We make small toy vehicles in metal and plastic, and we are adding a range of pocket-sized robots that couple into a train. We need a push-along wheeled robot toy with a hook arm that a child works by hand.

1. Volume is 200,000 a year. It is a cheap pocket-money toy, so cost matters more than finish.
2. It packs assembled, arm at its shortest, into 115 x 40 x 70 mm (length, width, height). It weighs no more than 60 g.
3. The hook hangs and swings freely. Its pivot reaches at least 45 mm from the body's turning axis, and at least 70 mm when the child wants more.
4. It carries 5 g on the hook, facing any way on a level table, without tipping. We want this at the longest reach too.
5. One finger or thumb lifts the load at least 30 mm, with the toy still on its wheels.
6. The upper body turns round and round. It stays where it is put while the toy is pushed along, and the arm keeps the reach it is set to.
7. It couples to the rest of the range. At one end is an upright pin, 2.4 mm across, with its tip 8 mm above the table. At the other is an eye with a 2.9 mm hole, about 5.5 mm above the table, that swings at least 90 degrees each way.
8. It has a head with a see-through coloured face, and neither works loose.
9. It is for children of three and over, indoors. Nothing comes off under a 90 N pull, and no edge is sharp. Children will pick it up by the arm.
10. Assembly is by hand at small bench presses. We have no time for glue to set, or for adjusting any toy by feel.

## Design

**What 5 g does to a small toy**

The payload is only 0.049 N, but it hangs far outside the wheels. Tipping therefore sets the layout, and strength matters mainly for handling. The load cases are 5 g at both reaches, a thumb on the lift, a child picking the toy up by its arm, and the 90 N pull.

I budget 42 g for the toy. The pieces as sized add up to nearer 49 g: base and link 16, wheels and axles 2, torso and head 21, boom and hook 10. This has to be weighed.

**Heavy body, light arm**

The axles are 29.5 mm apart, so the toy tips about a line 14.75 mm from the middle. The boom's own moment is an estimated 190 g mm when short and 255 g mm when long. Righting at the short reach is 49 x 14.75 - 190 = 533 g mm, against 5 x (54.8 - 14.75) = 200 from the load. At full reach it is 468 against 315. With base and wheelbase 6 mm shorter the toy would tip there at about 4.6 g, so the length is worth its 1.3 g of zinc.

In moulded plastic, the roughly 35 g of castings would weigh about 5 g. The sum for the short reach then allows only about 2.3 g on the hook. So base, torso and head are zinc die castings, which also suits the volume. The arm is thin steel strip, because each gram there works against the payload.

**Reach that fits the box**

A fixed arm with its pivot at 70 mm would make the toy about 120 mm long with its link trailing, and the box allows 115. Nor could the child set its reach. With a telescoping boom the toy is about 105 mm long when closed. Its pivot is 55 mm from the shoulder, and 23 mm of slide takes it to 78 mm.

**Lifting with a see-saw**

A thread on a 4 mm reel would need 30 / (3.14 x 4) = 2.4 turns for the lift, plus a crank and something to hold it. Instead the boom is a lever across the torso, with a thumb pad on its raised tail. It swings from 4.3 to 44.3 degrees and lifts the short boom's pivot by 55 x (sin 44.3 - sin 4.3) = 34 mm.

I leave out a shoulder brake. One that held the load would need 1.9 + 0.049 x 55 = 4.6 mN m. The empty short boom pulls with only 1.9 mN m, so it would stay up until pushed down. A free boom falls back by itself.

At the long reach a thumb pressing square on the pad needs about (2.5 + 3.8) / 22 = 0.29 N. With the tail still raised, that push acts about 36 mm off the rear wheels' line of contact and overturns with 10 mN m, against about 14 of righting. At the short reach it is 7.5 against 12.

**Stops and a free shoulder**

Raised horns on the torso stop the boom at both ends of its swing. Each is cut to the arm edge that lies on it. The boom is two arms of 0.6 mm nickel-plated S355 strip, made in progressive dies.

The shoulder rivet has a stepped shank. Its tail is rolled over one arm against the step, so the setting force can't squeeze the fork. This leaves 0.35 mm between each arm and its pad, with no adjusting. The rivet has only 0.1 mm of play in the torso, because the raised extension passes less than 0.5 mm under the visor's rounded edge.

**A sleeve folded from one arm**

The left arm's lips fold round two extension strips and the right arm's nose. The stack is 2 x 0.65 + 0.6 = 1.9 mm in a 2.15 mm sleeve. The splice rivet runs in the strips' slots, and the slot ends are the stops.

The noses are toed in by 2 degrees and pinch the strips with an estimated 2 N, which gives about 1 N of sliding friction. Boom, hook and load together weigh 15 g, so with the boom raised less than 0.15 N tries to move the slide.

**Hook and pivot**

The strips are joggled apart at the tip, and the hook hangs between them on a collar 3.1 mm long. Its eye is 2.8 mm thick, so it stays free when the rivet is set. The hook is polypropylene, which bends before it breaks, and comes from a flat two-plate mould.

**A waist that drags a little**

The torso's column stands on the base's pedestal, and its 5.5 mm spigot turns in a 5.7 mm hole. A bowed spring under the bearing presses with an estimated 1.9 N. At a friction of 0.2, spring and seat together give about 2.5 mN m.

The short, loaded boom has 4.6 mN m of moment, so the torso holds against a sideways acceleration of 2.5 / 4.6 = 0.5 times gravity. Long and loaded, it holds against 0.4 times. A stock wave washer would be far too stiff, so the spring is our own pressing.

The spigot's end is spun over an M4 washer, which sits on a step that fixes the spring's gap. The spun rim overlaps the washer by 3.14 / 4 x (4.7² - 4.3²) = 2.8 mm², so a 90 N pull puts 32 MPa on it.

**Head and face**

The head's crush ribs grip a flat blade on the neck. The polystyrene visor slips over the same blade with 0.1 mm a side, since a press fit there would stretch a brittle plastic. Ribs on its flanks wedge it between the head's cheeks. One steel ear pin passes through head, visor and neck, and its ends are rolled wider than the bores.

**Wheels and coupling**

The 10 mm wheels are moulded in ABS and turn on fixed 1.2 mm steel wire axles. Each axle head bears on 3.14 / 4 x (2.6² - 1.4²) = 3.8 mm² of hub, or 24 MPa at 90 N. That is near the limit of impact polystyrene; ABS yields at about 40 MPa and costs slightly more. The axles drop into notches under the base, and a punch closes the lips beneath them. The tow link is blanked steel and turns on a shouldered rivet.

**Bought parts, assembly and service**

Only the ISO 7089 M4 washer and the 3 mm tail eyelet are bought. There are no motors, cables or hoses.

1. Rivet the tow link to the base.
2. Drop in the torso, add spring and washer from below, and spin the spigot.
3. Put wheels on the axles, head the second ends, and stake the axles in the base.
4. Rivet the hook between the strips.
5. Slide them into the sleeve, add the right arm, and set splice rivet and eyelet.
6. Lower the boom over the torso and set the shoulder rivet.
7. Press on head and visor, then fit the ear pin and roll its ends.

Steps and collars on the rivets set their clearances. The toy can't be taken apart for repair.

**Check against the brief**

1. Volume and cost: every piece we make is cast, moulded, pressed or headed. Not costed; to be priced before tooling is ordered.
2. Size: met, about 105 x 32.5 x 60.5 mm. Mass: met on the estimate of 42 to 49 g.
3. Reach: met, 54.8 and 77.8 mm with the boom down. The hook swings freely, except in the last few degrees of lift, where it rests against the strips. To free it there too, their joggle must start nearer the sleeve.
4. Payload: met at both reaches. Full reach holds even at 42 g: 42 x 14.75 - 255 = 365 g mm against 5 x (77.8 - 14.75) = 315. Sideways the wheels stand slightly wider. Thinner castings would eat into this margin.
5. Lift: met at the short reach, 34 mm. To be tested at full reach, where the thumb's push takes 10 of the 14 mN m that hold the toy down. A thumb that presses on at the upper stop tips the toy back at about 0.8 N when it is empty, or 1.1 N with the load. This stays open: a longer wheelbase must bring the rear wheels under the pad. A shorter tail would need a harder push, which could tip the toy at full reach.
6. Turning: met, the waist has no stop. Staying put: to be tested, since both drags are estimates; on these the long, loaded boom holds up to 0.4 times gravity. A sharp sideways shove turns it; if a child's ordinary push does too, the waist spring must press harder.
7. Coupling: met, a 2.4 mm pin with its tip at 8 mm, and a 2.9 mm eye at 5.3 to 6.1 mm that swings 106 degrees each way.
8. Head and face: fixed by ribs and pin; to be tested for looseness.
9. 90 N pull: the waist's spun rim holds by calculation, at 32 MPa, or 57 with the washer's hole at its largest, where die-cast zinc yields at about 200. The wheel hubs, which carry 24 MPa where ABS yields at about 40, the staked axles and all other pieces are to be tested, as are the edges. A wheel pulled off would leave a child with a small loose part and a bare axle end, which is why the wheels aren't polystyrene. Picking up by the arm puts 0.5 N on it: met. The thin boom takes a set at an estimated 5 N sideways when pulled out, and 6.5 N on the hook, so rough play will bend it, as will 90 N across it. The arms' steps and the slotted strips must be stiffened within the payload's margin, or the buyer asked whether a bent boom may pass.
10. Assembly: met as to glue and adjusting, since neither is needed. That small bench presses can set the steel rivets isn't shown; the forces have to be worked out.

design.py (build123d, millimetres) builds the pieces and their assembly, and ends with product, the parts list, where each made piece names the folder of its shop programs. Its other words: bodies: what moves as one, the first standing still; joins: how the copies of a body hold; joints: a tree, each at 0 in the pose drawn; holds_by: the pair that keeps a setting, or hand, or load; flexible: thin and springy; stops: copies that meet at the end of a range; rolls: how it runs on the floor; order: each copy with the way it comes from, and how far; show: about six seconds of the product at work; set: formed after fitting; along: threaded on before the wire is fixed; carries: the load of its use; yearly: how many are made in a year; spec: the ratings, loads, sizes and flows of such a product; drives: what moves each axis; tools: tool points with their payload.

FILE: design.py
"""A die-cast push toy with a turning torso, a see-saw boom that telescopes, and a swinging hook."""

from math import asin, atan, atan2, cos, degrees, hypot, radians, sin, tan

from build123d import *


WAIST_TURN = -25.5
BOOM_RISE = 4.3  # the boom lies on the torso's front horn
HOOK_SWING = 2
LINK_SWING = 80

# Castings
WALL = 1
DRAFT = 1
EDGE = 0.4
LEAD_IN = 0.3  # at the mouths of hidden bores

# Base; heights are from the floor
BASE_L, BASE_W, BASE_SLOPE = 40.6, 21, 6
BASE_Z, DECK_Z, STEP_Z, PEDESTAL_Z = 3, 10, 12.3, 20.2
STEP_L, STEP_W = 20.6, 14
PEDESTAL_L, PEDESTAL_W = 13.6, 9.6
HOLLOW_L, HOLLOW_W = 0.6, 0.35  # depth of the curve in the pedestal's end and side faces
SEAT_D, SEAT_Z = 8, 19.9
BEARING_D, BRIDGE_L, BRIDGE_Z = 7.7, 4.6, 15.2  # the waist bearing inside the pedestal, and what ties it to the walls
WAIST_HOLE = 5.7
TONGUE_W, TONGUE_R, TONGUE_T, TONGUE_EDGE = 8.4, 2.4, 1.7, 0.3
HITCH_X, HITCH_D, HITCH_Z = 25.6, 2.4, 8
LINK_BOSS_D, LINK_Z = 4.2, 5.3
LINK_RIVET_HOLE = 1.8
LUG_W, LUG_IN, LUG_OUT = 3.4, 8.3, 10.8  # axle lugs
NOTCH_W = 1.4  # as cast
STAKE_GAP, STAKE_MOUTH, STAKE_DEPTH = 0.7, 2.6, 0.9

# Wheels and axles
WHEELBASE = 29.5  # it keeps the toy upright with 5 g on the hook and the extension pulled right out
WHEEL_D, WHEEL_W, WHEEL_Y = 10, 5.3, 10.95
TREAD_W, TREAD_STEP, SIDEWALL_R, SIDEWALL_Z = 4.3, 0.2, 4.1, 5.1
RING_R, RING_GROOVE, DISH_R, DISH_Z = 3.4, 0.2, 3, 3.7
CONE_R, CONE_TIP_R, CONE_Z = 2.2, 1.5, 4.3
WHEEL_BORE, WHEEL_HUB_R = 1.4, 1.7
AXLE_D = 1.2
AXLE_HEAD_D, AXLE_RIM, AXLE_TIP_D, AXLE_HEAD_H = 2.6, 0.25, 1, 0.8  # it ends the hub's cone; a 90 N pull on a wheel puts 24 MPa on the hub
AXLE_Z = WHEEL_D / 2
WHEEL_PLAY = 0.2
AXLE_GRIP = WHEEL_Y + CONE_Z + WHEEL_PLAY  # middle to the underside of a head

# Tow link
LINK_L, LINK_W, LINK_T = 11.5, 5, 0.8
LINK_EYE = 2.9  # goes over the next toy's hitch pin
LINK_PIVOT, LINK_SHOULDER, LINK_PLAY = 2.6, 2.4, 0.25
LINK_HEAD_D, LINK_HEAD_H, LINK_NUB_D, LINK_NUB_H = 3.8, 1, 1.8, 0.3
LINK_SHANK, LINK_SET_D, LINK_SET_H = 1.6, 2.8, 0.5

# Torso
SHOULDER_Z = 37.2
BLOCK_L, BLOCK_W, BLOCK_Z, BLOCK_R = 15.3, 21, 28.2, 0.6
DRUM_W = 15
BOSS_D, BOSS_W = 6.6, 17.9  # the pads that guide the arms
HORN_Z = 34.2  # the block's top, before each horn is cut to the edge that lies on it
HORN_ROOM_Z = 32  # the core's top under the horns
LIFT = 40  # degrees, from the front horn to the rear one
SADDLE_R, SADDLE_Z = 5.9, 35.8
SADDLE_NOTCH_W, SADDLE_NOTCH_Z = 2.6, 29.2
COLUMN_D, COLUMN_DRAFT = 7, 0.6
SPIGOT_D, SPIGOT_END_D = 5.5, 4.2  # the waist's journal, and the end that carries the washer; the step between them bears 2 kN
SPIGOT_BORE, CORE_Z = 2.6, 33
SPIGOT_ROLL_D, SPIGOT_ROLL_H = 4.7, 0.8  # spread by an eighth only, so that the zinc doesn't split; it holds 600 N
NECK_D = 5.3
BLADE_L, BLADE_T, BLADE_Z, BLADE_R = 4.8, 2.6, 56, 1.5  # the neck's flat end inside the head
EAR_Z = 53.4
EAR_HOLE = 2.4  # the ear pin slips through, so fitting it puts no load on the blade

# Waist spring: 1.9 N, for a drag of 2.5 mN m
SPRING_D, SPRING_T = 9, 0.12
BOW_W = 7  # it is bowed over this width, so that it springs back when a pull on the torso presses it flat
SPRING_GAP, SPRING_SQUEEZE = 0.5, 0.4  # its height as fitted, and how much higher it stands when free
WASHER_BORE, WASHER_D, WASHER_T = 4.3, 9, 0.8  # ISO 7089 M4
WASHER_Z = BRIDGE_Z - SPRING_GAP - WASHER_T

# Head and visor, from the ear pin's axis
HEAD_W, HEAD_BACK, HEAD_UNDER = 12, 5.1, -5.4
HEAD_R, HEAD_CENTRE, HEAD_EDGE = 11.2, (5.6, -6), 0.25
HEAD_WALL, HEAD_DRAFT = 1.6, 0.6
EAR_SLOT = 2.5
EAR_THROAT, EAR_BORE = 2.1, 2.3  # each cheek's slot narrows, and ends in a bore for the ear pin
VISOR_W, VISOR_CENTRE, VISOR_PLAY = 5.3, (3.7, -4.1), 0.1
SOCKET_TOP = 3.6
VISOR_HOLE = 2.6
BLADE_PLAY = 0.1  # a side, in the visor and between the head's ribs
RIB_R, RIB_BITE, RIB_X = 0.3, 0.04, 1.75  # crush ribs: the head sits tight on the blade, and the visor between the cheeks
FLANK_RIBS = ((-3.3, -1.8), (2.9, 3))  # x and top of the visor's ribs; they stand on the solid walls ahead of and behind its socket
EJECTOR_D, EJECTOR_DEPTH, EJECTOR_MARKS = 1.8, 0.1, ((1.4, 5), (-5.4, -2.1))
EAR_D, EAR_L, EAR_CUP_D, EAR_CUP_H = 2.2, 18.4, 1.5, 0.7
EAR_BEAD_D, EAR_BEAD_H = 2.7, 0.7  # both ends are rolled after fitting, wider than the bores: the pin is captive
EAR_SEAT_D, EAR_SEAT_L = 2.36, 2.8  # knurled; it is pressed into the right cheek, with the left one on the anvil
EAR_COLLAR_D, EAR_COLLAR_H = 3.2, 0.5  # it stops on the right cheek

# Boom, from the shoulder's axis; the nose points to -X
SHEET, BEND_R = 0.6, 0.5
CORNER_R = 0.5  # at the ends of the lips and of the nose between them
ARM_H, HUB_R = 6.8, 4.8
ARM_PLAY = 0.35  # a side, between arm and pad; the noses' toe-in takes up 0.15 at most, so the boom swings free
ARM_Y = BOSS_W / 2 + ARM_PLAY  # inner face of a side arm
STEP_X, NOSE_X = 25.5, 44.4
TOE_IN = 2  # degrees, when free: the noses pinch the extension with 2 N, so it slides with about 1 N
SLEEVE_X, SLEEVE_H = 27.2, 7
NOSE_H, WRAP_GAP = 6, 4.6  # the right arm's nose, and the gap between the lips where they wrap round it
SLIDE_PLAY = 0.25  # across the three sheets in the sleeve, under the lips and under the splice rivet's head
RELIEF_W = 0.7  # bend relief behind the lips
SPLICE_X = 36
TAIL_ANGLE, TAIL_STEP, TAIL_L, TAIL_R = 46.7, 16.8, 25.8, 2.5
PAD_FROM, PAD_W, PAD_R, PAD_BEND = 18.4, 3.6, 1.5, 84  # the thumb pad; its width is from the bend's corner
EYELET_AT, EYELET_HOLE = 22.7, 3.1

# Rivets: those at shoulder, splice and tip are rolled against a step, so none clamps what moves on it
SHOULDER_D, SHANK_D = 3.2, 2.9  # the shank at the shoulder, and those in the slot and the hook's eye
RIVET_D, RIVET_BORE, RIVET_PLAY, RIVET_POINT = 2.3, 1.7, 0.1, 0.15  # their hollow tails, and the lead-in of these
ROLL_D, ROLL_H = 3.8, 0.45
RIVET_HOLE, ARM_HOLE, SLOT_W = (d + RIVET_PLAY for d in (RIVET_D, SHOULDER_D, SHANK_D))
SHOULDER_HOLE = SHOULDER_D + RIVET_PLAY  # in the torso; with more play the boom would rise past its stop into the visor
CAP_D, CAP_RIM, CAP_CONE, CAP_PIT = 6.9, 1, 0.8, 0.5
SPLICE_HEAD_D, SPLICE_HEAD_H = 4, 0.6
HOLLOW_FLOOR, TIP_WEB = -0.4, 0.6  # a tail's floor, from its step; what stays between the tip rivet's two bores
EYELET_D, EYELET_WALL, EYELET_ROLL_D, EYELET_ROLL_H = 3, 0.3, 4.2, 0.4
EYELET_FLANGE_D = 4.5  # DIN 7340

# Extension
REACH, TRAVEL = 55, 23
STRIP_H, STRIP_T = 6.7, 0.65
SLEEVE_W = 2 * STRIP_T + SHEET + SLIDE_PLAY  # inside
COIN_T, COIN_W, COIN_X = 0.4, 0.4, 46  # the outer edges are coined back: they clear the sleeve's bends and run on its lips
JOGGLE_X, JOGGLE_ANGLE, JOGGLE_R = 49.2, 30, 1
CHEEK_GAP = 3.1  # the length of the tip rivet's collar
SLOT_FROM, SLOT_TO = SPLICE_X - TRAVEL + RIVET_PLAY / 2, SPLICE_X - RIVET_PLAY / 2  # the front end lies in the sleeve

# Hook, from its pivot
HOOK_W, HOOK_T, HOOK_EDGE = 2.6, 1.6, 0.4
EYE_D, EYE_T, EYE_BLEND = 6.4, 2.8, 1.5
EYE_BORE = SHANK_D + 0.3
GATE_PAD_D, GATE_PAD_H = 1.4, 0.2
SHANK_L, SHANK_R = 20.6, 18
BOWL_CENTRE, BOWL_R = (0.7, -29.6), 4
BILL_ANGLE, BILL_L, BILL_R, HOOK_TIP = 45, 3.9, 7, (-8.1, -28.1)

SLOPE = tan(radians(DRAFT))
OUTER_R = BEND_R + SHEET
ARM_ROOT = (-STEP_X + OUTER_R, -ARM_H / 2)  # where the arm's lower edge starts to deepen toward the hub
ARM_TAPER = degrees(asin(HUB_R / hypot(*ARM_ROOT)) - atan2(-ARM_ROOT[1], -ARM_ROOT[0]))
JOGGLE_RUN = CHEEK_GAP / 2 / tan(radians(JOGGLE_ANGLE))
TAIL = Plane.XY.rotated((0, -TAIL_ANGLE, 0))  # X along the tail
MIN = (Align.MIN, Align.MIN)
FOOT = (Align.CENTER, Align.MIN)


def polar(radius, angle, about=(0, 0)):
    return about[0] + radius * cos(radians(angle)), about[1] + radius * sin(radians(angle))


def tangent(point, centre, radius):
    """Where a line from the point touches the circle, passing it on the left."""
    x, y = centre[0] - point[0], centre[1] - point[1]
    return polar(radius, degrees(atan2(y, x) + asin(radius / hypot(x, y))) + 90, centre)


def flipped(section):
    """The other half of a symmetric section, running back."""
    return [(r, -z) for r, z in section[::-1]]


def tapered_pin(d, z_small, z_large, x=0, draft=DRAFT):
    """A drafted pin or core about an upright axis, d across at its small end."""
    small, large, high = d / 2, d / 2 + abs(z_large - z_small) * tan(radians(draft)), abs(z_large - z_small)
    radii = (small, large) if z_large > z_small else (large, small)
    return Solid.make_cone(*radii, high, Plane((x, 0, min(z_small, z_large))))


def pedestal_section(foot, top, hollow):
    """The step and the hollow faces above it."""
    step = Vector(foot / 2 - (STEP_Z - DECK_Z) * SLOPE, STEP_Z)
    crown = Vector(top / 2, PEDESTAL_Z)
    inward = (crown - step).normalized().rotate(Axis.Z, 90)
    with BuildSketch() as section:
        with BuildLine():
            Polyline((0, DECK_Z), (foot / 2, DECK_Z), step)
            ThreePointArc(step, (step + crown) / 2 + inward * hollow, crown)
            Polyline(crown, (0, PEDESTAL_Z), (0, DECK_Z))
        make_face()
        mirror(about=Plane.YZ)
    return section.sketch


def tongue():
    root = (BASE_L / 2 - WALL, TONGUE_W / 2)
    nose = tangent(root, (HITCH_X, 0), TONGUE_R)
    with BuildPart() as body:
        with BuildSketch(Plane.XY.offset(BASE_Z)):
            with BuildLine():
                Polyline(nose, root, *flipped([nose, root]))
                ThreePointArc((nose[0], -nose[1]), (HITCH_X + TONGUE_R, 0), nose)
            make_face()
        extrude(amount=TONGUE_T)
        draft(body.faces().filter_by(Axis.Z, reverse=True), Plane.XY.offset(BASE_Z), 2 * DRAFT)
        fillet(body.edges().group_by(Axis.Z)[-1].sort_by(Axis.X)[1:], TONGUE_EDGE)
    return body.part


def base_skin():
    """The base's outside, before it is cored."""
    with BuildPart() as pedestal:
        extrude(Plane.XZ * pedestal_section(STEP_L, PEDESTAL_L, HOLLOW_L), STEP_W, both=True)
        extrude(Plane.YZ * pedestal_section(STEP_W, PEDESTAL_W, HOLLOW_W), STEP_L, both=True, mode=Mode.INTERSECT)
        fillet([e for e in pedestal.edges() if e.center().Z > DECK_Z + 0.01], EDGE)
    with BuildPart() as skin:
        with BuildSketch(Plane.XY.offset(BASE_Z)):
            Rectangle(BASE_L, BASE_W)
        extrude(amount=DECK_Z - BASE_Z, taper=BASE_SLOPE)
        fillet([e for e in skin.edges() if e.center().Z > BASE_Z + 1], EDGE)
        add(pedestal)
        fillet(skin.faces().filter_by(Plane.XY).filter_by_position(Axis.Z, DECK_Z - 0.01, DECK_Z + 0.01)[0].inner_wires()[0].edges(), EDGE)

        # Tongues, hitch pin and link boss
        add([tongue(), tongue().mirror(Plane.YZ)])
        fillet([skin.edges().sort_by_distance((x, 0, BASE_Z + TONGUE_T))[0] for x in (-BASE_L / 2, BASE_L / 2)], EDGE)
        add(tapered_pin(HITCH_D, HITCH_Z, BASE_Z + 1, -HITCH_X))
        fillet(skin.edges(Select.NEW), TONGUE_EDGE)
        add(tapered_pin(LINK_BOSS_D, LINK_Z, BASE_Z + 1, HITCH_X))
        fillet(skin.edges().filter_by(GeomType.CIRCLE).filter_by_position(Axis.Z, HITCH_Z - 0.01, HITCH_Z + 0.01), EDGE)
        add(axle_lugs())
    return skin.part


def axle_lugs():
    """Four bosses through the side walls: they carry the axles and keep the wheels off the walls."""
    with BuildPart() as lugs:
        with BuildSketch(Plane.XY.offset(BASE_Z)):
            with GridLocations(WHEELBASE, LUG_OUT + BASE_W / 2 - WALL, 2, 2):
                Rectangle(LUG_W, LUG_OUT - BASE_W / 2 + WALL)
        extrude(amount=AXLE_Z - BASE_Z + LUG_W / 2, taper=DRAFT)
    return lugs.part


def base_room():
    """What the core takes out from below"""
    deck = DECK_Z - WALL
    with BuildPart() as room:
        with BuildSketch(Plane.XY.offset(BASE_Z)):
            Rectangle(BASE_L - 2 * WALL, BASE_W - 2 * WALL)
        extrude(amount=deck - BASE_Z, taper=BASE_SLOPE)
        fillet([e for e in room.edges() if e.center().Z > BASE_Z + 1], EDGE)
        bridge_l, bridge_w = PEDESTAL_L + EDGE, PEDESTAL_W - EDGE / 2
        for z, length, width in (
            (deck, STEP_L - 2 * WALL, STEP_W - 2 * WALL),
            (STEP_Z - EDGE, STEP_L - 2 * WALL - EDGE, STEP_W - 2 * WALL - EDGE),
            (BRIDGE_Z, bridge_l, bridge_w),
            (PEDESTAL_Z - WALL, PEDESTAL_L - 2 * WALL, PEDESTAL_W - 2 * WALL),
        ):
            with BuildSketch(Plane.XY.offset(z)):
                RectangleRounded(length, width, 2 * EDGE)
        loft(ruled=True)
        with BuildSketch(Plane.XY.offset(BRIDGE_Z)):
            Rectangle(BRIDGE_L, STEP_W)
        extrude(amount=PEDESTAL_Z - BRIDGE_Z, taper=-2 * DRAFT, mode=Mode.SUBTRACT)
        fillet([e for e in room.edges() if e.center().Z > PEDESTAL_Z - WALL - 0.01 or e.center().Z > BRIDGE_Z + 1 and abs(e.center().X) < BRIDGE_L / 2 + EDGE], EDGE)
        add(tapered_pin(BEARING_D, BRIDGE_Z, PEDESTAL_Z, draft=2 * DRAFT), mode=Mode.SUBTRACT)
        with BuildSketch(Plane.XY.offset(BASE_Z)):
            with GridLocations(WHEELBASE, 2 * LUG_IN + LUG_W, 2, 2):
                RectangleRounded(LUG_W, LUG_W, EDGE)
        extrude(amount=DECK_Z - BASE_Z, taper=-2 * DRAFT, mode=Mode.SUBTRACT)
    return room.part


def waist_core():
    """The column's seat, and the spigot's bearing under it."""
    with BuildPart() as core:
        add(tapered_pin(SEAT_D, SEAT_Z, PEDESTAL_Z + 1, draft=30))
        add(tapered_pin(WAIST_HOLE, BRIDGE_Z, SEAT_Z))
        add(tapered_pin(WAIST_HOLE, SEAT_Z - LEAD_IN, SEAT_Z, draft=45))
    return core.part


def make_base(staked=True):
    with BuildPart() as base:
        add(base_skin())
        add(base_room(), mode=Mode.SUBTRACT)
        add(waist_core(), mode=Mode.SUBTRACT)
        add(tapered_pin(LINK_RIVET_HOLE, LINK_Z, BASE_Z, HITCH_X), mode=Mode.SUBTRACT)

        # Axle notches: cast open, then a punch drives their lips in under the wire
        with BuildSketch(Plane.XZ):
            with Locations((-WHEELBASE / 2, AXLE_Z), (WHEELBASE / 2, AXLE_Z)):
                Circle((AXLE_D if staked else NOTCH_W) / 2)
                under = BASE_Z - AXLE_Z
                if staked:
                    half = [(STAKE_GAP / 2, 0), (STAKE_GAP / 2, under + STAKE_DEPTH), (NOTCH_W / 2, under + STAKE_DEPTH), (STAKE_MOUTH / 2, under)]
                else:
                    half = [(NOTCH_W / 2, 0), (NOTCH_W / 2 - 2 * under * SLOPE, under)]
                Polygon(*half[::-1], *[(-x, z) for x, z in half], align=None)
        extrude(amount=BASE_W, both=True, mode=Mode.SUBTRACT)
    return base.part


def make_wheel():
    tread = WHEEL_D / 2
    inner = tread - TREAD_W * SLOPE
    web = DISH_Z - WALL
    shoulder = (tread - TREAD_STEP, TREAD_W)
    with BuildPart() as wheel:
        with BuildSketch(Plane.XZ) as section:
            with BuildLine():
                Polyline(
                    (SIDEWALL_R, SIDEWALL_Z), (RING_R + 0.1, SIDEWALL_Z - RING_GROOVE), (RING_R, WHEEL_W), (DISH_R, WHEEL_W),
                    (DISH_R - 0.3, DISH_Z), (CONE_R, DISH_Z), (CONE_TIP_R, CONE_Z), (WHEEL_BORE / 2, CONE_Z),
                    (WHEEL_BORE / 2, LEAD_IN), (WHEEL_BORE / 2 + LEAD_IN, 0), (WHEEL_HUB_R, 0),
                    (WHEEL_HUB_R + 0.1, web), (inner - WALL - 0.1, web), (inner - WALL, 0), (inner, 0), (tread, TREAD_W), shoulder,
                )
                RadiusArc(shoulder, (SIDEWALL_R, SIDEWALL_Z), TREAD_W - SIDEWALL_Z - 0.1)
            make_face()
            fillet([v for v in section.vertices() if abs(v.Y - web) < 0.01 or abs(v.X - inner) < 0.01], EDGE)
        revolve()
    return wheel.part


def axle_head():
    """Half section from under a head to the axis."""
    top = AXLE_GRIP + AXLE_HEAD_H
    return [(AXLE_D / 2, AXLE_GRIP), (AXLE_HEAD_D / 2, AXLE_GRIP), (AXLE_HEAD_D / 2, AXLE_GRIP + AXLE_RIM), (AXLE_TIP_D / 2, top), (0, top)]


def make_axle():
    with BuildPart() as axle:
        with BuildSketch(Plane.XZ):
            Polygon(*flipped(axle_head()), *axle_head(), align=None)
        revolve()
    return axle.part


def make_tow_link():
    with BuildPart() as link:
        with BuildSketch():
            with Locations((LINK_L / 2, 0)):
                SlotCenterToCenter(LINK_L, LINK_W)
            Circle(LINK_PIVOT / 2, mode=Mode.SUBTRACT)
            with Locations((LINK_L, 0)):
                Circle(LINK_EYE / 2, mode=Mode.SUBTRACT)
        extrude(amount=LINK_T)
    return link.part


def link_rivet_head():
    """Half section from the shoulder's seat up to the axis."""
    under = LINK_T + LINK_PLAY
    top = under + LINK_HEAD_H
    return [(LINK_SHANK / 2, 0), (LINK_SHOULDER / 2, 0), (LINK_SHOULDER / 2, under), (LINK_HEAD_D / 2, under), (LINK_HEAD_D / 2, under + 0.3),
            (LINK_HEAD_D / 2 - 0.35, top - 0.35), (LINK_NUB_D / 2, top), (LINK_NUB_D / 2 - 0.2, top + LINK_NUB_H), (0, top + LINK_NUB_H)]


def make_link_rivet():
    """Its shoulder seats on the link boss, so the link stays free."""
    grip = BASE_Z - LINK_Z
    with BuildPart() as rivet:
        with BuildSketch(Plane.XZ) as section:
            Polygon((0, grip - LINK_SET_H), (LINK_SET_D / 2, grip - LINK_SET_H), (LINK_SET_D / 2, grip), (LINK_SHANK / 2, grip), *link_rivet_head(), align=None)
            fillet(section.vertices().group_by(Axis.Y)[0].sort_by(Axis.X)[-1], LINK_SET_H - 0.1)
        revolve()
    return rivet.part


def drum(length, width, floor, edge):
    """A half-round top about the shoulder on drafted walls; length holds at the block's underside, width at the shoulder."""
    radius = (length / 2 - (SHOULDER_Z - BLOCK_Z) * SLOPE) * cos(radians(DRAFT))
    foot = length / 2 - (floor - BLOCK_Z) * SLOPE
    right, left = polar(radius, DRAFT, (0, SHOULDER_Z)), polar(radius, 180 - DRAFT, (0, SHOULDER_Z))
    with BuildPart() as body:
        with BuildSketch(Plane.XZ):
            with BuildLine():
                Polyline(left, (-foot, floor), (foot, floor), right)
                ThreePointArc(right, (0, SHOULDER_Z + radius), left)
            make_face()
        extrude(amount=width, both=True)
        with BuildSketch(Plane.XY.offset(floor)):
            Rectangle(2 * length, width + 2 * (SHOULDER_Z - floor) * SLOPE)
        extrude(amount=SHOULDER_Z + length - floor, taper=DRAFT, mode=Mode.INTERSECT)
        fillet([e for e in body.edges() if e.center().Z > floor + 1 and abs(e.center().Y) > width / 4], edge)
    return body.part


def blade(play, foot, top):
    """The neck's flat end between two heights from the ear pin, or with play the hole that takes it"""
    grow = 2 * (play + (HEAD_UNDER - foot) * SLOPE)
    with BuildPart() as body:
        with BuildSketch(Plane.XY.offset(foot)):
            Rectangle(BLADE_L + grow, BLADE_T + grow)
        extrude(amount=top - foot, taper=DRAFT)
        fillet(body.edges().group_by(Axis.Z)[-1].filter_by(Axis.Y), BLADE_R)
        fillet([e for e in body.edges() if e.center().Z > foot + 0.01 and abs(e.center().Y) > BLADE_T / 4], EDGE)
    return body.part


def blade_ribs(top):
    """Six crush ribs in a hole that takes the blade; their crests lean with its draft"""
    x, y = (size / 2 + RIB_R - RIB_BITE for size in (BLADE_L, BLADE_T))
    rib = tapered_pin(2 * RIB_R, HEAD_UNDER, top)
    return [place * rib for place in (*GridLocations(2 * x, 0, 2, 1), *GridLocations(2 * RIB_X, 2 * y, 2, 2))]


def torso_room():
    """What the core takes out from below, under the horns, in the drum and behind the pads"""
    floor = BLOCK_Z - WALL
    with BuildPart() as room:
        with BuildSketch(Plane.XY.offset(BLOCK_Z)):
            RectangleRounded(BLOCK_L - 2 * WALL, BLOCK_W - 2 * WALL, EDGE)
        extrude(amount=HORN_ROOM_Z - BLOCK_Z, taper=DRAFT)
        with BuildSketch(Plane.XZ):
            with Locations((0, SADDLE_Z)):
                Circle(SADDLE_R + WALL)
            Rectangle(SADDLE_NOTCH_W + 2 * WALL, SADDLE_Z, align=FOOT)
        extrude(amount=BLOCK_W, both=True, mode=Mode.SUBTRACT)
        add(drum(BLOCK_L - 2 * WALL, DRUM_W - 2 * WALL, floor, EDGE))
        add(drum(BOSS_D - WALL - EDGE, BOSS_W - 2 * WALL, floor, EDGE))
    return room.part


def torso_casting(spigot_end):
    """The torso as it leaves the die, its spigot straight down to that height."""
    neck_top = EAR_Z + HEAD_UNDER - 0.03
    with BuildPart() as torso:
        # The block; its horns stop the boom at the front and the tail at the rear
        with BuildSketch(Plane.XY.offset(BLOCK_Z)):
            Rectangle(BLOCK_L, BLOCK_W)
        extrude(amount=HORN_Z - BLOCK_Z, taper=DRAFT)
        with BuildSketch(Plane.XZ):
            with Locations(Pos(0, SHOULDER_Z) * Rot(0, 0, -BOOM_RISE - ARM_TAPER) * Pos(0, -HUB_R)):
                Rectangle(BLOCK_L, HUB_R, align=(Align.MAX, Align.MIN))
            with Locations(Pos(0, SHOULDER_Z) * Rot(0, 0, TAIL_ANGLE - BOOM_RISE - LIFT)):
                Rectangle(BLOCK_L, ARM_H, align=(Align.MIN, Align.CENTER))
            with Locations((0, SADDLE_Z)):
                Circle(SADDLE_R)
        extrude(amount=BLOCK_W, both=True, mode=Mode.SUBTRACT)
        fillet([e for e in torso.edges() if abs(e.center().X) > BLOCK_L / 2 - 0.3 or e.center().Z < BLOCK_Z + 0.01], BLOCK_R)
        with BuildSketch(Plane.XY.offset(SADDLE_NOTCH_Z)):
            Rectangle(SADDLE_NOTCH_W, 2 * BLOCK_W)
        extrude(amount=SADDLE_R, taper=-2 * DRAFT, mode=Mode.SUBTRACT)
        add(drum(BLOCK_L, DRUM_W, BLOCK_Z + BLOCK_R + 0.1, BLOCK_R))
        add(drum(BOSS_D + 2 * (SHOULDER_Z - BLOCK_Z) * SLOPE, BOSS_W, BLOCK_Z + BLOCK_R + 0.1, EDGE))

        # Cored from below, round the column
        add(torso_room(), mode=Mode.SUBTRACT)
        with BuildPart():
            add(tapered_pin(COLUMN_D, SEAT_Z, EAR_Z, draft=COLUMN_DRAFT))
            with BuildSketch(Plane.XZ):
                with Locations((0, SHOULDER_Z)):
                    Circle(BLOCK_L / 2 - WALL / 2)
                Rectangle(BLOCK_L - WALL, SHOULDER_Z, align=FOOT)
            extrude(amount=COLUMN_D, both=True, mode=Mode.INTERSECT)

        # The neck; the head sits on its shoulder and is keyed by its blade
        add(tapered_pin(NECK_D, neck_top, SHOULDER_Z + BLOCK_L / 2 - 1.5 * WALL))
        fillet([e for e in torso.edges(Select.NEW) if e.center().Z > SHOULDER_Z + BLOCK_L / 2 - WALL], EDGE)
        add(blade(0, HEAD_UNDER - WALL, BLADE_Z - EAR_Z).moved(Pos(0, 0, EAR_Z)))

        # Hollow spigot; the washer sits on its step, which sets the spring's gap
        add(tapered_pin(SPIGOT_D, WASHER_Z + WASHER_T, SEAT_Z))
        fillet(torso.edges().filter_by_position(Axis.Z, SEAT_Z - 0.01, SEAT_Z + 0.01).sort_by(SortBy.LENGTH)[0], LEAD_IN)
        add(tapered_pin(SPIGOT_END_D - 2 * (WASHER_Z - spigot_end) * SLOPE, spigot_end, WASHER_Z + WASHER_T))
        add(tapered_pin(SPIGOT_BORE - 2 * (CORE_Z - WASHER_Z) * SLOPE, CORE_Z, spigot_end), mode=Mode.SUBTRACT)
    return torso.part


def spigot_roll():
    """The spigot's end, spun over the waist washer"""
    with BuildPart() as roll:
        with BuildSketch(Plane.XZ) as section:
            with Locations((SPIGOT_BORE / 2, WASHER_Z - SPIGOT_ROLL_H)):
                Rectangle((SPIGOT_ROLL_D - SPIGOT_BORE) / 2, SPIGOT_ROLL_H, align=MIN)
            fillet(section.vertices().group_by(Axis.Y)[0], EDGE)
        revolve()
    return roll.part


def make_torso(unspun=0):
    """unspun: the length of straight spigot that stands in place of the roll before fitting."""
    with BuildPart() as torso:
        add(torso_casting(WASHER_Z - unspun))
        if not unspun:
            add(spigot_roll())
        with Locations(Plane.ZX.offset(BLADE_T / 2) * Pos(EAR_Z, 0)):
            CounterSinkHole(EAR_HOLE / 2, EAR_HOLE / 2 + LEAD_IN, 2 * BLADE_T, counter_sink_angle=90)
        with Locations(Plane.XZ.offset(BOSS_W / 2) * Pos(0, SHOULDER_Z)):
            CounterSinkHole(SHOULDER_HOLE / 2, SHOULDER_HOLE / 2 + LEAD_IN, BLOCK_W, counter_sink_angle=90)
    return torso.part


def head_core(foot):
    """The hole in the head's floor for the neck's blade"""
    grow = 2 * (BLADE_PLAY + (HEAD_UNDER - foot) * SLOPE)
    with BuildPart() as core:
        with BuildSketch(Plane.XY.offset(foot)):
            RectangleRounded(BLADE_L + grow, BLADE_T + grow, EDGE)
        extrude(amount=HEAD_UNDER + HEAD_WALL + 0.1 - foot, taper=DRAFT)
        add(blade_ribs(0), mode=Mode.SUBTRACT)
    return core.part


def make_head():
    lean = tan(radians(HEAD_DRAFT))
    back = Plane.YZ.offset(HEAD_BACK)
    with BuildPart() as head:
        with BuildSketch(back):
            with Locations((0, HEAD_UNDER - HEAD_BACK * lean)):
                Rectangle(HEAD_W + 2 * HEAD_BACK * lean, 2 * HEAD_R, align=FOOT)
        extrude(amount=HEAD_R + 1, dir=(-1, 0, 0), taper=HEAD_DRAFT)
        with BuildSketch(Plane.XZ):
            with Locations(HEAD_CENTRE):
                Circle(HEAD_R)
        extrude(amount=HEAD_W, both=True, mode=Mode.INTERSECT)
        fillet([e for e in head.edges() if abs(e.center().Y) > 1 or e.center().X > 0], HEAD_EDGE)

        # The visor's bed between the cheeks, open to the front
        with BuildSketch(back.offset(-HEAD_WALL)):
            with Locations((0, HEAD_UNDER + HEAD_WALL)):
                Rectangle(VISOR_W + 2 * VISOR_PLAY, 2 * HEAD_R, align=FOOT)
        extrude(amount=-HEAD_R, taper=-DRAFT, mode=Mode.SUBTRACT)

        # Slots and bores for the ear pin, and the neck's hole
        with BuildSketch(Plane.XZ):
            Circle(EAR_BORE / 2)
            throat = EAR_THROAT / 2
            roof = [(0, throat - EDGE * SLOPE), (-throat, throat), (-throat - EDGE, EAR_SLOT / 2), (-HEAD_R, EAR_SLOT / 2 + HEAD_R * SLOPE)]
            Polygon(*roof, *flipped(roof), align=None)
        extrude(amount=HEAD_W, both=True, mode=Mode.SUBTRACT)
        add(head_core(HEAD_UNDER - 1), mode=Mode.SUBTRACT)
    return head.part


def visor_core(foot):
    """The visor's socket slips over the neck's blade, so that nothing stretches the polystyrene"""
    return blade(BLADE_PLAY, foot, SOCKET_TOP)


def make_visor():
    floor, back = HEAD_UNDER + HEAD_WALL, HEAD_BACK - HEAD_WALL - VISOR_PLAY
    side = Plane.XZ.offset(VISOR_W / 2)
    with BuildPart() as visor:
        with BuildSketch(Plane.XZ) as outline:
            with Locations(VISOR_CENTRE):
                Circle(HEAD_R)
            with Locations((back, floor)):
                Rectangle(2 * HEAD_R, 2 * HEAD_R, align=(Align.MAX, Align.MIN), mode=Mode.INTERSECT)
            fillet(outline.vertices().sort_by(Axis.X)[0], EDGE)  # the raised extension passes just under this edge
        extrude(amount=VISOR_W / 2, taper=DRAFT)
        fillet(visor.faces().sort_by(Axis.Y)[0].edges(), HEAD_EDGE)
        for x, top in FLANK_RIBS:
            cheek = VISOR_W / 2 + VISOR_PLAY + (HEAD_BACK - HEAD_WALL - x) * SLOPE
            with BuildPart(Pos(x, RIB_R - RIB_BITE - cheek, floor + EDGE)) as rib:
                Cylinder(RIB_R, top - floor - EDGE, align=(Align.CENTER, *FOOT))
                chamfer(rib.edges().filter_by(GeomType.CIRCLE), RIB_R / 2)
        mirror(about=Plane.XZ)

        # The socket goes over the neck's blade until the foot seats in the head; the ear pin passes through all three
        add(visor_core(HEAD_UNDER), mode=Mode.SUBTRACT)
        with BuildSketch(Plane.XZ):
            Circle(VISOR_HOLE / 2)
        extrude(amount=VISOR_W, both=True, mode=Mode.SUBTRACT)
        with BuildSketch(side):
            with Locations(*EJECTOR_MARKS):
                Circle(EJECTOR_D / 2)
        extrude(amount=-EJECTOR_DEPTH, mode=Mode.SUBTRACT)
    return visor.part


def ear_pin_seat():
    """Half section of the collar, and of the seat with its lead-in"""
    cheek = -HEAD_W / 2
    return [(EAR_D / 2, cheek - EAR_COLLAR_H), (EAR_COLLAR_D / 2, cheek - EAR_COLLAR_H), (EAR_COLLAR_D / 2, cheek), (EAR_SEAT_D / 2, cheek),
            (EAR_SEAT_D / 2, cheek + EAR_SEAT_L), (EAR_D / 2, cheek + EAR_SEAT_L + LEAD_IN)]


def make_ear_pin():
    top = EAR_L / 2
    end = [(EAR_D / 2, top - EAR_BEAD_H), (EAR_BEAD_D / 2, top - EAR_BEAD_H), (EAR_BEAD_D / 2, top), (EAR_CUP_D / 2, top),
           (EAR_CUP_D / 2 - 0.1, top - EAR_CUP_H / 2), (0, top - EAR_CUP_H)]
    with BuildPart() as pin:
        with BuildSketch(Plane.XZ) as section:
            Polygon(*flipped(end), *ear_pin_seat(), *end, align=None)
            fillet([v for v in section.vertices() if abs(v.Y) > top - 0.01 and v.X > EAR_D / 2], EDGE)
        revolve()
    return pin.part


def folded(*corners, radius=BEND_R, thickness=SHEET):
    """The section of sheet that is bent along these corners of its middle line."""
    with BuildSketch() as section:
        with BuildLine():
            FilletPolyline(*corners, radius=radius + thickness / 2)
        trace(line_width=thickness)
    return section.sketch


def arm_outline():
    """The flat of a side arm between its two steps."""
    with BuildSketch() as outline:
        Circle(HUB_R)
        Polygon(ARM_ROOT, polar(HUB_R, -90 - ARM_TAPER), (0, ARM_H / 2), (ARM_ROOT[0], ARM_H / 2), align=None)
        with Locations(Rot(0, 0, TAIL_ANGLE)):
            Rectangle(TAIL_STEP - OUTER_R, ARM_H, align=(Align.MIN, Align.CENTER))
    return outline.sketch


def rivet_holes(side):
    """Across at shoulder and splice: each rivet's shank passes through one arm, and its tail is rolled over the other."""
    return (ARM_HOLE, RIVET_HOLE) if side < 0 else (RIVET_HOLE, SLOT_W)


def side_arm(side):
    """A side arm that lies to -Y (side -1) or +Y (side 1), with its steps and its half of the thumb pad."""
    leg, nose, tail = (side * (y + SHEET / 2) for y in (ARM_Y, STRIP_T, 0))
    with BuildPart() as arm:
        extrude(Plane.XZ.offset(-leg) * arm_outline(), SHEET / 2, both=True)
        front, rear = SHEET / 2 - STEP_X, TAIL_STEP - SHEET / 2
        extrude(folded((ARM_ROOT[0] + 1, leg), (front, leg), (front, nose), (-NOSE_X, nose)), ARM_H / 2, both=True)
        extrude(TAIL * folded((TAIL_STEP - OUTER_R - 1, leg), (rear, leg), (rear, tail), (TAIL_L, tail)), ARM_H / 2, both=True)
        corner = TAIL.from_local_coords((TAIL_L, tail, -ARM_H / 2))
        fillet(arm.edges().sort_by_distance(corner)[0], TAIL_R)

        knee = (tail, ARM_H / 2 + (BEND_R + SHEET / 2) * tan(radians(PAD_BEND / 2)))
        rim = polar(PAD_W, 90 - side * PAD_BEND, knee)
        across = Plane(TAIL.from_local_coords((PAD_FROM, 0, 0)), x_dir=(0, 1, 0), z_dir=TAIL.x_dir)
        extrude(across * folded((tail, 0), knee, rim), TAIL_L - PAD_FROM, dir=TAIL.x_dir)
        fillet([arm.edges().sort_by_distance(TAIL.from_local_coords((u, *rim)))[0] for u in (PAD_FROM, TAIL_L)], PAD_R)

        hub_hole, nose_hole = rivet_holes(side)
        with BuildSketch(Plane.XZ):
            Circle(hub_hole / 2)
            with Locations((-SPLICE_X, 0)):
                Circle(nose_hole / 2)
            with Locations(polar(EYELET_AT, TAIL_ANGLE)):
                Circle(EYELET_HOLE / 2)
        extrude(amount=BLOCK_W, both=True, mode=Mode.SUBTRACT)
    return arm.part


def make_sleeve_arm():
    """The left arm: its two lips fold over the extension and wrap round the other arm's nose, which they back along its whole length."""
    web, lip, wrap = -STRIP_T - SHEET / 2, SLEEVE_H / 2 + SHEET / 2, SLEEVE_W - STRIP_T + SHEET / 2
    upper = [(wrap, WRAP_GAP / 2), (wrap, lip), (web, lip)]
    with BuildPart() as arm:
        add(side_arm(-1))
        with BuildSketch(Plane.XZ):
            with Locations((-NOSE_X, 0)):
                Rectangle(NOSE_X - SLEEVE_X, 2 * SLEEVE_H, align=(Align.MIN, Align.CENTER))
            with Locations(*[(RELIEF_W / 2 - SLEEVE_X, z) for z in (-ARM_H / 2, ARM_H / 2)]):
                SlotCenterToCenter(RELIEF_W, RELIEF_W, rotation=90)
        extrude(amount=3 * SHEET, mode=Mode.SUBTRACT)
        with BuildPart() as sleeve:
            extrude(Plane.YZ.offset(-NOSE_X) * folded(*upper, *flipped(upper)), NOSE_X - SLEEVE_X, dir=(1, 0, 0))
            fillet(sleeve.edges().filter_by(Axis.Y).filter_by_position(Axis.Z, -WRAP_GAP / 2 - 0.01, WRAP_GAP / 2 + 0.01).filter_by(lambda e: e.center().Y > 0), CORNER_R)
        with BuildSketch(Plane.XZ):
            with Locations((-SPLICE_X, 0)):
                Circle(RIVET_HOLE / 2)
        extrude(amount=3 * SHEET, mode=Mode.SUBTRACT)
    return arm.part


def nose_trim():
    """What the right arm's nose loses along its edges and at its corners"""
    length = NOSE_X - SLEEVE_X + RELIEF_W
    with BuildSketch() as trim:
        with Locations((-NOSE_X, 0)):
            Rectangle(2 * length, 2 * ARM_H)
        with Locations((length - NOSE_X, 0)):
            RectangleRounded(2 * length, NOSE_H, CORNER_R, mode=Mode.SUBTRACT)
    return trim.sketch


def make_plain_arm():
    """The right arm: its nose, narrowed to slide in under the lips, closes the sleeve"""
    with BuildPart() as arm:
        add(side_arm(1))
        extrude(Plane.XZ * nose_trim(), -3 * SHEET, mode=Mode.SUBTRACT)
    return arm.part


def strip_band():
    """The joggled sheet that a strip is cut from, with its two coined edges."""
    back, cheek = -STRIP_T / 2, -(CHEEK_GAP + STRIP_T) / 2
    edge = STRIP_H / 2
    with BuildPart() as band:
        section = folded((0, back), (-JOGGLE_X, back), (-JOGGLE_X - JOGGLE_RUN, cheek), (-REACH - STRIP_H, cheek), radius=JOGGLE_R, thickness=STRIP_T)
        extrude(section, STRIP_H, both=True)
        with BuildSketch(Plane.YZ):
            Polygon((-STRIP_T, edge - COIN_W), (COIN_T - STRIP_T, edge), (COIN_T - STRIP_T, edge + COIN_W), (-STRIP_T, edge + COIN_W), align=None)
            mirror(about=Plane.XZ)
        extrude(amount=-COIN_X, mode=Mode.SUBTRACT)
    return band.part


def make_extension_strip():
    """Two lie back to back and slide on the splice rivet; the slot's ends are the stops."""
    rear = TRAVEL - SPLICE_X
    with BuildPart() as strip:
        add(strip_band())
        with BuildSketch(Plane.XZ):
            SlotCenterPoint(((rear - REACH) / 2, 0), (rear, 0), STRIP_H)
            SlotCenterPoint((-(SLOT_FROM + SLOT_TO) / 2, 0), (-SLOT_FROM, 0), SLOT_W, mode=Mode.SUBTRACT)
            with Locations((-REACH, 0)):
                Circle(RIVET_HOLE / 2, mode=Mode.SUBTRACT)
        extrude(amount=CHEEK_GAP, both=True, mode=Mode.INTERSECT)
    return strip.part


def make_hook():
    knee = (0, -SHANK_L)
    heel = tangent(knee, BOWL_CENTRE, BOWL_R)
    chin = polar(BOWL_R, -90 - BILL_ANGLE, BOWL_CENTRE)
    with BuildPart() as hook:
        with BuildSketch() as outline:
            with BuildLine():
                FilletPolyline((0, 0), knee, heel, radius=SHANK_R)
                ThreePointArc(heel, polar(BOWL_R, -90, BOWL_CENTRE), chin)
                FilletPolyline(chin, polar(BILL_L, 180 - BILL_ANGLE, chin), HOOK_TIP, radius=BILL_R)
                offset(amount=HOOK_W / 2, side=Side.BOTH)
            make_face()
            Circle(EYE_D / 2 - EDGE / 2)
            fillet([v for v in outline.vertices() if -EYE_D / 2 < v.Y < -HOOK_W / 2], EYE_BLEND)
        extrude(amount=HOOK_T / 2, both=True)
        fillet(hook.edges().filter_by(Axis.Z, reverse=True), HOOK_EDGE)
        with BuildPart() as eye:
            Cylinder(EYE_D / 2, EYE_T)
            fillet(eye.edges().filter_by(GeomType.CIRCLE), HOOK_EDGE)
        with BuildSketch(Plane.ZX):
            Circle(GATE_PAD_D / 2)
        extrude(amount=EYE_D / 2 + GATE_PAD_H)
        Hole(EYE_BORE / 2)
        chamfer(hook.edges(Select.LAST).filter_by(GeomType.CIRCLE), LEAD_IN)
    return hook.part


def rolled_tail(step, floor, sheet=SHEET):
    """Half section of a hollow tail, from its floor on the axis to the step, rolled over the sheet that lies under that step."""
    under = step - sheet
    return [(0, floor), (RIVET_BORE / 2, floor), (RIVET_BORE / 2, under - ROLL_H), (ROLL_D / 2, under - ROLL_H), (ROLL_D / 2, under),
            (RIVET_D / 2, under), (RIVET_D / 2, step)]


def step_rivet(body):
    """A rivet as set, its step on z = 0. body: the half section from there up to the axis."""
    with BuildPart() as rivet:
        with BuildSketch(Plane.XZ) as section:
            Polygon(*rolled_tail(0, HOLLOW_FLOOR), *body, align=None)
            fillet(section.vertices().group_by(Axis.Y)[0], EDGE)
        revolve()
    return rivet.part


def shoulder_rivet_body():
    """The right arm is rolled against the step, which keeps the fork clear of the pads; the left arm lies under the head."""
    under = 2 * ARM_Y + SHEET
    rim, top = under + CAP_RIM, under + CAP_RIM + CAP_CONE
    return [(SHOULDER_D / 2 - RIVET_PLAY, 0), (SHOULDER_D / 2, LEAD_IN), (SHOULDER_D / 2, under), (CAP_D / 2, under), (CAP_D / 2, rim - 0.15), (CAP_D / 2 - 0.15, rim),
            (CAP_PIT / 2, top), (0, top - CAP_PIT / 2)]


def make_shoulder_rivet():
    return step_rivet(shoulder_rivet_body())


def splice_rivet_body():
    """The sleeve is rolled against the step; both strips and the right arm's nose lie on the shank"""
    top = SLEEVE_W + SPLICE_HEAD_H
    return [(SHANK_D / 2, 0), (SHANK_D / 2, SLEEVE_W), (SPLICE_HEAD_D / 2, SLEEVE_W), (SPLICE_HEAD_D / 2, top - LEAD_IN), (SPLICE_HEAD_D / 2 - LEAD_IN, top), (0, top)]


def make_splice_rivet():
    return step_rivet(splice_rivet_body())


def make_tip_rivet():
    """The hook swings on its collar, and a cheek is rolled tight against each end of this."""
    step = -CHEEK_GAP / 2
    half = [*rolled_tail(step, -TIP_WEB / 2, STRIP_T), (SHANK_D / 2, step)]
    with BuildPart() as rivet:
        with BuildSketch(Plane.XZ) as section:
            Polygon(*half, *flipped(half), align=None)
            rows = section.vertices().group_by(Axis.Y)
            fillet(rows[0] + rows[-1], EDGE)
        revolve()
    return rivet.part


def make_tail_eyelet():
    """A tubular rivet as set: the flange on z = 0, the rolled end under both tails."""
    bore, grip = EYELET_D / 2 - EYELET_WALL, -2 * SHEET
    end = grip - EYELET_ROLL_H
    with BuildPart() as eyelet:
        with BuildSketch(Plane.XZ) as section:
            Polygon((bore, EYELET_WALL), (bore, end), (EYELET_ROLL_D / 2, end), (EYELET_ROLL_D / 2, grip), (EYELET_D / 2, grip),
                    (EYELET_D / 2, 0), (EYELET_FLANGE_D / 2, 0), (EYELET_FLANGE_D / 2, EYELET_WALL), align=None)
            fillet(section.vertices().group_by(Axis.Y)[0], EYELET_ROLL_H - 0.05)
            fillet(section.vertices().group_by(Axis.Y)[-1], EYELET_WALL - 0.08)
        revolve()
    return eyelet.part


def make_waist_washer():
    with BuildPart() as washer:
        with BuildSketch():
            Circle(WASHER_D / 2)
            Circle(WASHER_BORE / 2, mode=Mode.SUBTRACT)
        extrude(amount=WASHER_T)
    return washer.part


def wing_slope(rise):
    """Degrees at which the straight wings leave the spring's bow, when its crest stands so much over its rim."""
    return degrees(atan(rise / (SPRING_D / 2 - BOW_W / 4)))


def bow_radius():
    """Inside, as fitted."""
    return (BOW_W / radians(wing_slope(SPRING_GAP - SPRING_T)) - SPRING_T) / 2


def make_waist_spring():
    """A disc of spring strip, bowed across its hole, as fitted: its rim on z = 0 and its crest along X"""
    slope = wing_slope(SPRING_GAP - SPRING_T)
    apex = (0, (SPRING_T + SPRING_D * tan(radians(slope))) / 2)
    with BuildPart() as spring:
        section = folded(polar(SPRING_D, 180 + slope, apex), apex, polar(SPRING_D, -slope, apex), radius=bow_radius(), thickness=SPRING_T)
        extrude(Plane.YZ * section, SPRING_D, both=True)
        Cylinder(SPRING_D / 2, SPRING_D, mode=Mode.INTERSECT)
        Hole(WAIST_HOLE / 2)
    return spring.part

# Places
TORSO = Rot(0, 0, WAIST_TURN)
HEAD = TORSO * Pos(0, 0, EAR_Z)
BOOM = TORSO * Pos(0, 0, SHOULDER_Z) * Rot(0, BOOM_RISE, 0)
TIP = BOOM * Pos(-REACH, 0, 0)
HOOK = TIP * Rot(0, HOOK_SWING - BOOM_RISE, 0)
LINK = Pos(HITCH_X, 0, LINK_Z)
TO_LEFT, TO_RIGHT = Rot(90, 0, 0), Rot(-90, 0, 0)  # a piece's Z to -Y, to +Y
WHEELS = [(x, side) for x in (-WHEELBASE / 2, WHEELBASE / 2) for side in (-1, 1)]

if __name__ == "__main__":
    wheel, axle, strip = make_wheel(), make_axle(), make_extension_strip()
    eyelet_x, eyelet_z = polar(EYELET_AT, TAIL_ANGLE)
    assembly = Compound(children=[
        Location() * make_base(),  # Base-1
        *[Pos(x, 0, AXLE_Z) * TO_LEFT * axle for x in (-WHEELBASE / 2, WHEELBASE / 2)],  # Axle
        *[Pos(x, side * WHEEL_Y, AXLE_Z) * Rot(-90 * side, 0, 0) * wheel for x, side in WHEELS],  # Wheel
        LINK * Rot(0, 0, LINK_SWING) * make_tow_link(),  # Tow link-1
        LINK * make_link_rivet(),  # Link rivet-1
        TORSO * make_torso(),  # Torso-1
        TORSO * Pos(0, 0, WASHER_Z + WASHER_T) * make_waist_spring(),  # Waist spring-1
        Pos(0, 0, WASHER_Z) * make_waist_washer(),  # Waist washer-1
        HEAD * make_head(),  # Head-1
        HEAD * make_visor(),  # Visor-1
        HEAD * TO_LEFT * make_ear_pin(),  # Ear pin-1
        BOOM * make_sleeve_arm(),  # Sleeve arm-1
        BOOM * make_plain_arm(),  # Plain arm-1
        BOOM * Pos(0, ARM_Y, 0) * TO_LEFT * make_shoulder_rivet(),  # Shoulder rivet-1
        BOOM * Pos(-SPLICE_X, -STRIP_T, 0) * TO_RIGHT * make_splice_rivet(),  # Splice rivet-1
        BOOM * Pos(eyelet_x, SHEET, eyelet_z) * TO_RIGHT * make_tail_eyelet(),  # Tail eyelet-1
        *[BOOM * Rot(turn, 0, 0) * strip for turn in (0, 180)],  # Extension strip
        TIP * TO_RIGHT * make_tip_rivet(),  # Tip rivet-1
        HOOK * TO_LEFT * make_hook(),  # Hook-1
    ])


def way(place, *direction):
    """A direction of that place, in the product's frame."""
    return list((place * Pos(*direction)).position - place.position)


ACROSS, FORWARD = way(BOOM, 0, 1, 0), way(BOOM, -1, 0, 0)
LEFT, RIGHT, UP, DOWN = way(BOOM, 0, -1, 0), ACROSS, [0, 0, 1], [0, 0, -1]
LINK_LIMIT, HOOK_BACK, HOOK_OVER = 106, 39, 223  # where the pieces meet, degrees
PAYLOAD_KG = 0.005  # at any reach; with the extension pulled right out, a toy of only 42 g tips at 5.8 g
WHEEL_NAMES = ["front left wheel", "front right wheel", "rear left wheel", "rear right wheel"]
STRIP = {"material": "structural steel S355", "finish": "nickel"}
HEADED = {"material": "cold-heading steel C10C", "finish": "nickel"}
GILT = {"material": "zinc", "finish": "#c6b584 brass"}

product = {
    "name": "Die-cast hook-arm robot toy",
    "yearly": 200000,
    "pieces": {
        "Base": {"folder": "base", **GILT, "set": True},
        "Wheel": {"folder": "wheel", "material": "ABS", "finish": "#1b1b20 plastic"},
        "Axle": {"folder": "axle", "material": "bolt steel 23MnB4", "finish": "blackened steel", "set": True},
        "Tow link": {"folder": "tow_link", **STRIP},
        "Link rivet": {"folder": "link_rivet", **HEADED, "set": True},
        "Torso": {"folder": "torso", "material": "zinc", "finish": "#1f5226 paint", "set": True},
        "Waist spring": {"folder": "waist_spring", "material": "spring steel", "finish": "blackened steel", "flexible": True},
        "Waist washer": {"bought": "ISO7089 M4"},
        "Head": {"folder": "head", **GILT},
        "Visor": {"folder": "visor", "material": "PS", "finish": "translucent #0b4fb0 plastic"},
        "Ear pin": {"folder": "ear_pin", **HEADED, "set": True},
        "Sleeve arm": {"folder": "sleeve_arm", **STRIP},
        "Plain arm": {"folder": "plain_arm", **STRIP},
        "Shoulder rivet": {"folder": "shoulder_rivet", **HEADED, "set": True},
        "Splice rivet": {"folder": "splice_rivet", **HEADED, "set": True},
        "Tail eyelet": {"bought": "tubular rivet 3 x 0.3 x 3, DIN 7340, steel, grips 1.2", "material": "steel", "finish": "nickel", "grams": 0.07, "set": True},
        "Extension strip": {"folder": "extension_strip", **STRIP},
        "Tip rivet": {"folder": "tip_rivet", **HEADED, "set": True},
        "Hook": {"folder": "hook", "material": "PP", "finish": "#f2262e plastic"},
    },
    # The waist spring turns with the washer under its rim, and slips at its crest.
    "bodies": {
        "base": ["Base-1", "Axle-1", "Axle-2", "Link rivet-1"],
        **{name: [f"Wheel-{n}"] for n, name in enumerate(WHEEL_NAMES, 1)},
        "tow link": ["Tow link-1"],
        "torso": ["Torso-1", "Waist spring-1", "Waist washer-1", "Head-1", "Visor-1", "Ear pin-1"],
        "boom": ["Sleeve arm-1", "Plain arm-1", "Shoulder rivet-1", "Splice rivet-1", "Tail eyelet-1"],
        "extension": ["Extension strip-1", "Extension strip-2", "Tip rivet-1"],
        "hook": ["Hook-1"],
    },
    "joins": [
        ["Base-1", "Axle-1", "stake"], ["Base-1", "Axle-2", "stake"],
        ["Link rivet-1", "Base-1", "stake"],
        ["Torso-1", "Waist washer-1", "stake"],
        ["Head-1", "Torso-1", "press"], ["Visor-1", "Head-1", "press"], ["Ear pin-1", "Head-1", "press"],
        ["Shoulder rivet-1", "Plain arm-1", "stake"], ["Splice rivet-1", "Sleeve arm-1", "stake"],
        ["Tail eyelet-1", "Sleeve arm-1", "stake"], ["Tail eyelet-1", "Plain arm-1", "stake"],
        ["Tip rivet-1", "Extension strip-1", "stake"], ["Tip rivet-1", "Extension strip-2", "stake"],
    ],
    "joints": [
        *[{"name": name, "type": "hinge", "on": "base", "moves": name, "at": [x, side * WHEEL_Y, AXLE_Z], "axis": [0, 1, 0]} for name, (x, side) in zip(WHEEL_NAMES, WHEELS)],
        {"name": "tow link", "type": "hinge", "on": "base", "moves": "tow link", "at": list(LINK.position), "axis": UP, "range": [-LINK_LIMIT - LINK_SWING, LINK_LIMIT - LINK_SWING]},
        {"name": "waist", "type": "hinge", "on": "base", "moves": "torso", "at": [0, 0, SEAT_Z], "axis": UP, "holds_by": ["Waist spring-1", "Base-1"]},
        # A free lever: a thumb on the tail's pad lifts the boom until the tail meets the rear horn; let go, it falls back on the front one.
        {"name": "shoulder", "type": "hinge", "on": "torso", "moves": "boom", "at": list(BOOM.position), "axis": ACROSS, "range": [0, LIFT], "holds_by": "hand"},
        # The toed-in noses pinch the strips at the sleeve's mouth; they are drawn lying flat on them
        {"name": "extend", "type": "slide", "on": "boom", "moves": "extension", "at": list((BOOM * Pos(-SPLICE_X, 0, 0)).position), "axis": FORWARD, "range": [0, TRAVEL], "holds_by": ["Sleeve arm-1", "Extension strip-1"]},
        # The hook hangs free, under its own weight when it has no load
        {"name": "hook", "type": "hinge", "on": "extension", "moves": "hook", "at": list(TIP.position), "axis": ACROSS, "range": [-HOOK_BACK, HOOK_OVER], "holds_by": "load"},
    ],
    "stops": [
        {"joint": "shoulder", "at": 0, "between": ["Sleeve arm-1", "Torso-1"]},
        {"joint": "shoulder", "at": LIFT, "between": ["Sleeve arm-1", "Torso-1"]},
        *[{"joint": "hook", "at": at, "between": ["Hook-1", "Extension strip-1"]} for at in (-HOOK_BACK, HOOK_OVER)],
        *[{"joint": "tow link", "at": at - LINK_SWING, "between": ["Tow link-1", "Base-1"]} for at in (-LINK_LIMIT, LINK_LIMIT)],
        {"joint": "extend", "at": 0, "between": ["Extension strip-1", "Splice rivet-1"]},
        {"joint": "extend", "at": TRAVEL, "between": ["Extension strip-1", "Splice rivet-1"]},
    ],
    "rolls": {"along": [-1, 0, 0], "wheels": [[name, f"Wheel-{n}"] for n, name in enumerate(WHEEL_NAMES, 1)]},
    "drives": [],  # every axis is moved by hand
    "tools": [{"on": "Hook-1", "at": list((HOOK * Pos(BOWL_CENTRE[0], 0, BOWL_CENTRE[1] - BOWL_R + HOOK_W / 2)).position), "payload_kg": PAYLOAD_KG}],
    "carries": [{"on": ["Hook-1"], "newtons": round(PAYLOAD_KG * 9.81, 2)}],
    "order": [
        {"put": ["Base-1"]},
        {"put": ["Tow link-1"], "from": UP, "travel": 10},
        {"put": ["Link rivet-1"], "from": UP, "travel": 10},
        {"put": ["Torso-1"], "from": UP, "travel": 15},
        {"put": ["Waist spring-1"], "from": DOWN, "travel": 20},
        {"put": ["Waist washer-1"], "from": DOWN, "travel": 20},
        *[step for n in (1, 2) for step in (
            {"group": f"wheel set {n}", "steps": [
                {"put": [f"Axle-{n}"]},
                {"put": [f"Wheel-{2 * n - 1}"], "from": [0, 1, 0], "travel": 40},
                {"put": [f"Wheel-{2 * n}"], "from": [0, 1, 0], "travel": 10}]},
            {"put": [f"@wheel set {n}"], "from": DOWN, "travel": 15})],
        {"group": "extension", "steps": [
            {"put": ["Extension strip-2"]},
            {"put": ["Tip rivet-1"], "from": LEFT, "travel": 10},
            {"put": ["Hook-1"], "from": LEFT, "travel": 10},
            {"put": ["Extension strip-1"], "from": LEFT, "travel": 10}]},
        {"group": "boom", "steps": [
            {"put": ["Sleeve arm-1"]},
            {"put": ["@extension"], "from": FORWARD, "travel": 40},
            {"put": ["Plain arm-1"], "path": [way(BOOM, 20, 0, 0), way(BOOM, 0, 15, 0)]},
            {"put": ["Splice rivet-1", "Tail eyelet-1"], "from": RIGHT, "travel": 15}]},
        {"put": ["@boom"], "from": UP, "travel": 55},
        {"put": ["Shoulder rivet-1"], "from": LEFT, "travel": 25},
        {"put": ["Head-1"], "from": UP, "travel": 15},
        {"put": ["Visor-1"], "from": UP, "travel": 15},
        {"put": ["Ear pin-1"], "from": RIGHT, "travel": 25},
    ],
    "show": [
        {"move": {"roll": 25, "waist": -WAIST_TURN, "tow link": -LINK_SWING}, "seconds": 1.2},
        {"move": {"extend": TRAVEL, "hook": -20}, "seconds": 0.9},
        {"move": {"hook": 10}, "seconds": 0.4},
        {"move": {"shoulder": LIFT, "hook": -HOOK_BACK}, "seconds": 1},
        {"move": {"waist": 150, "extend": 0}, "seconds": 1.3},
        {"move": {"shoulder": 0, "hook": 0}, "seconds": 0.8},
        {"move": {"waist": 0, "roll": 0, "tow link": 0}, "seconds": 1.2},
    ],
    "spec": {"grams": 42},
}
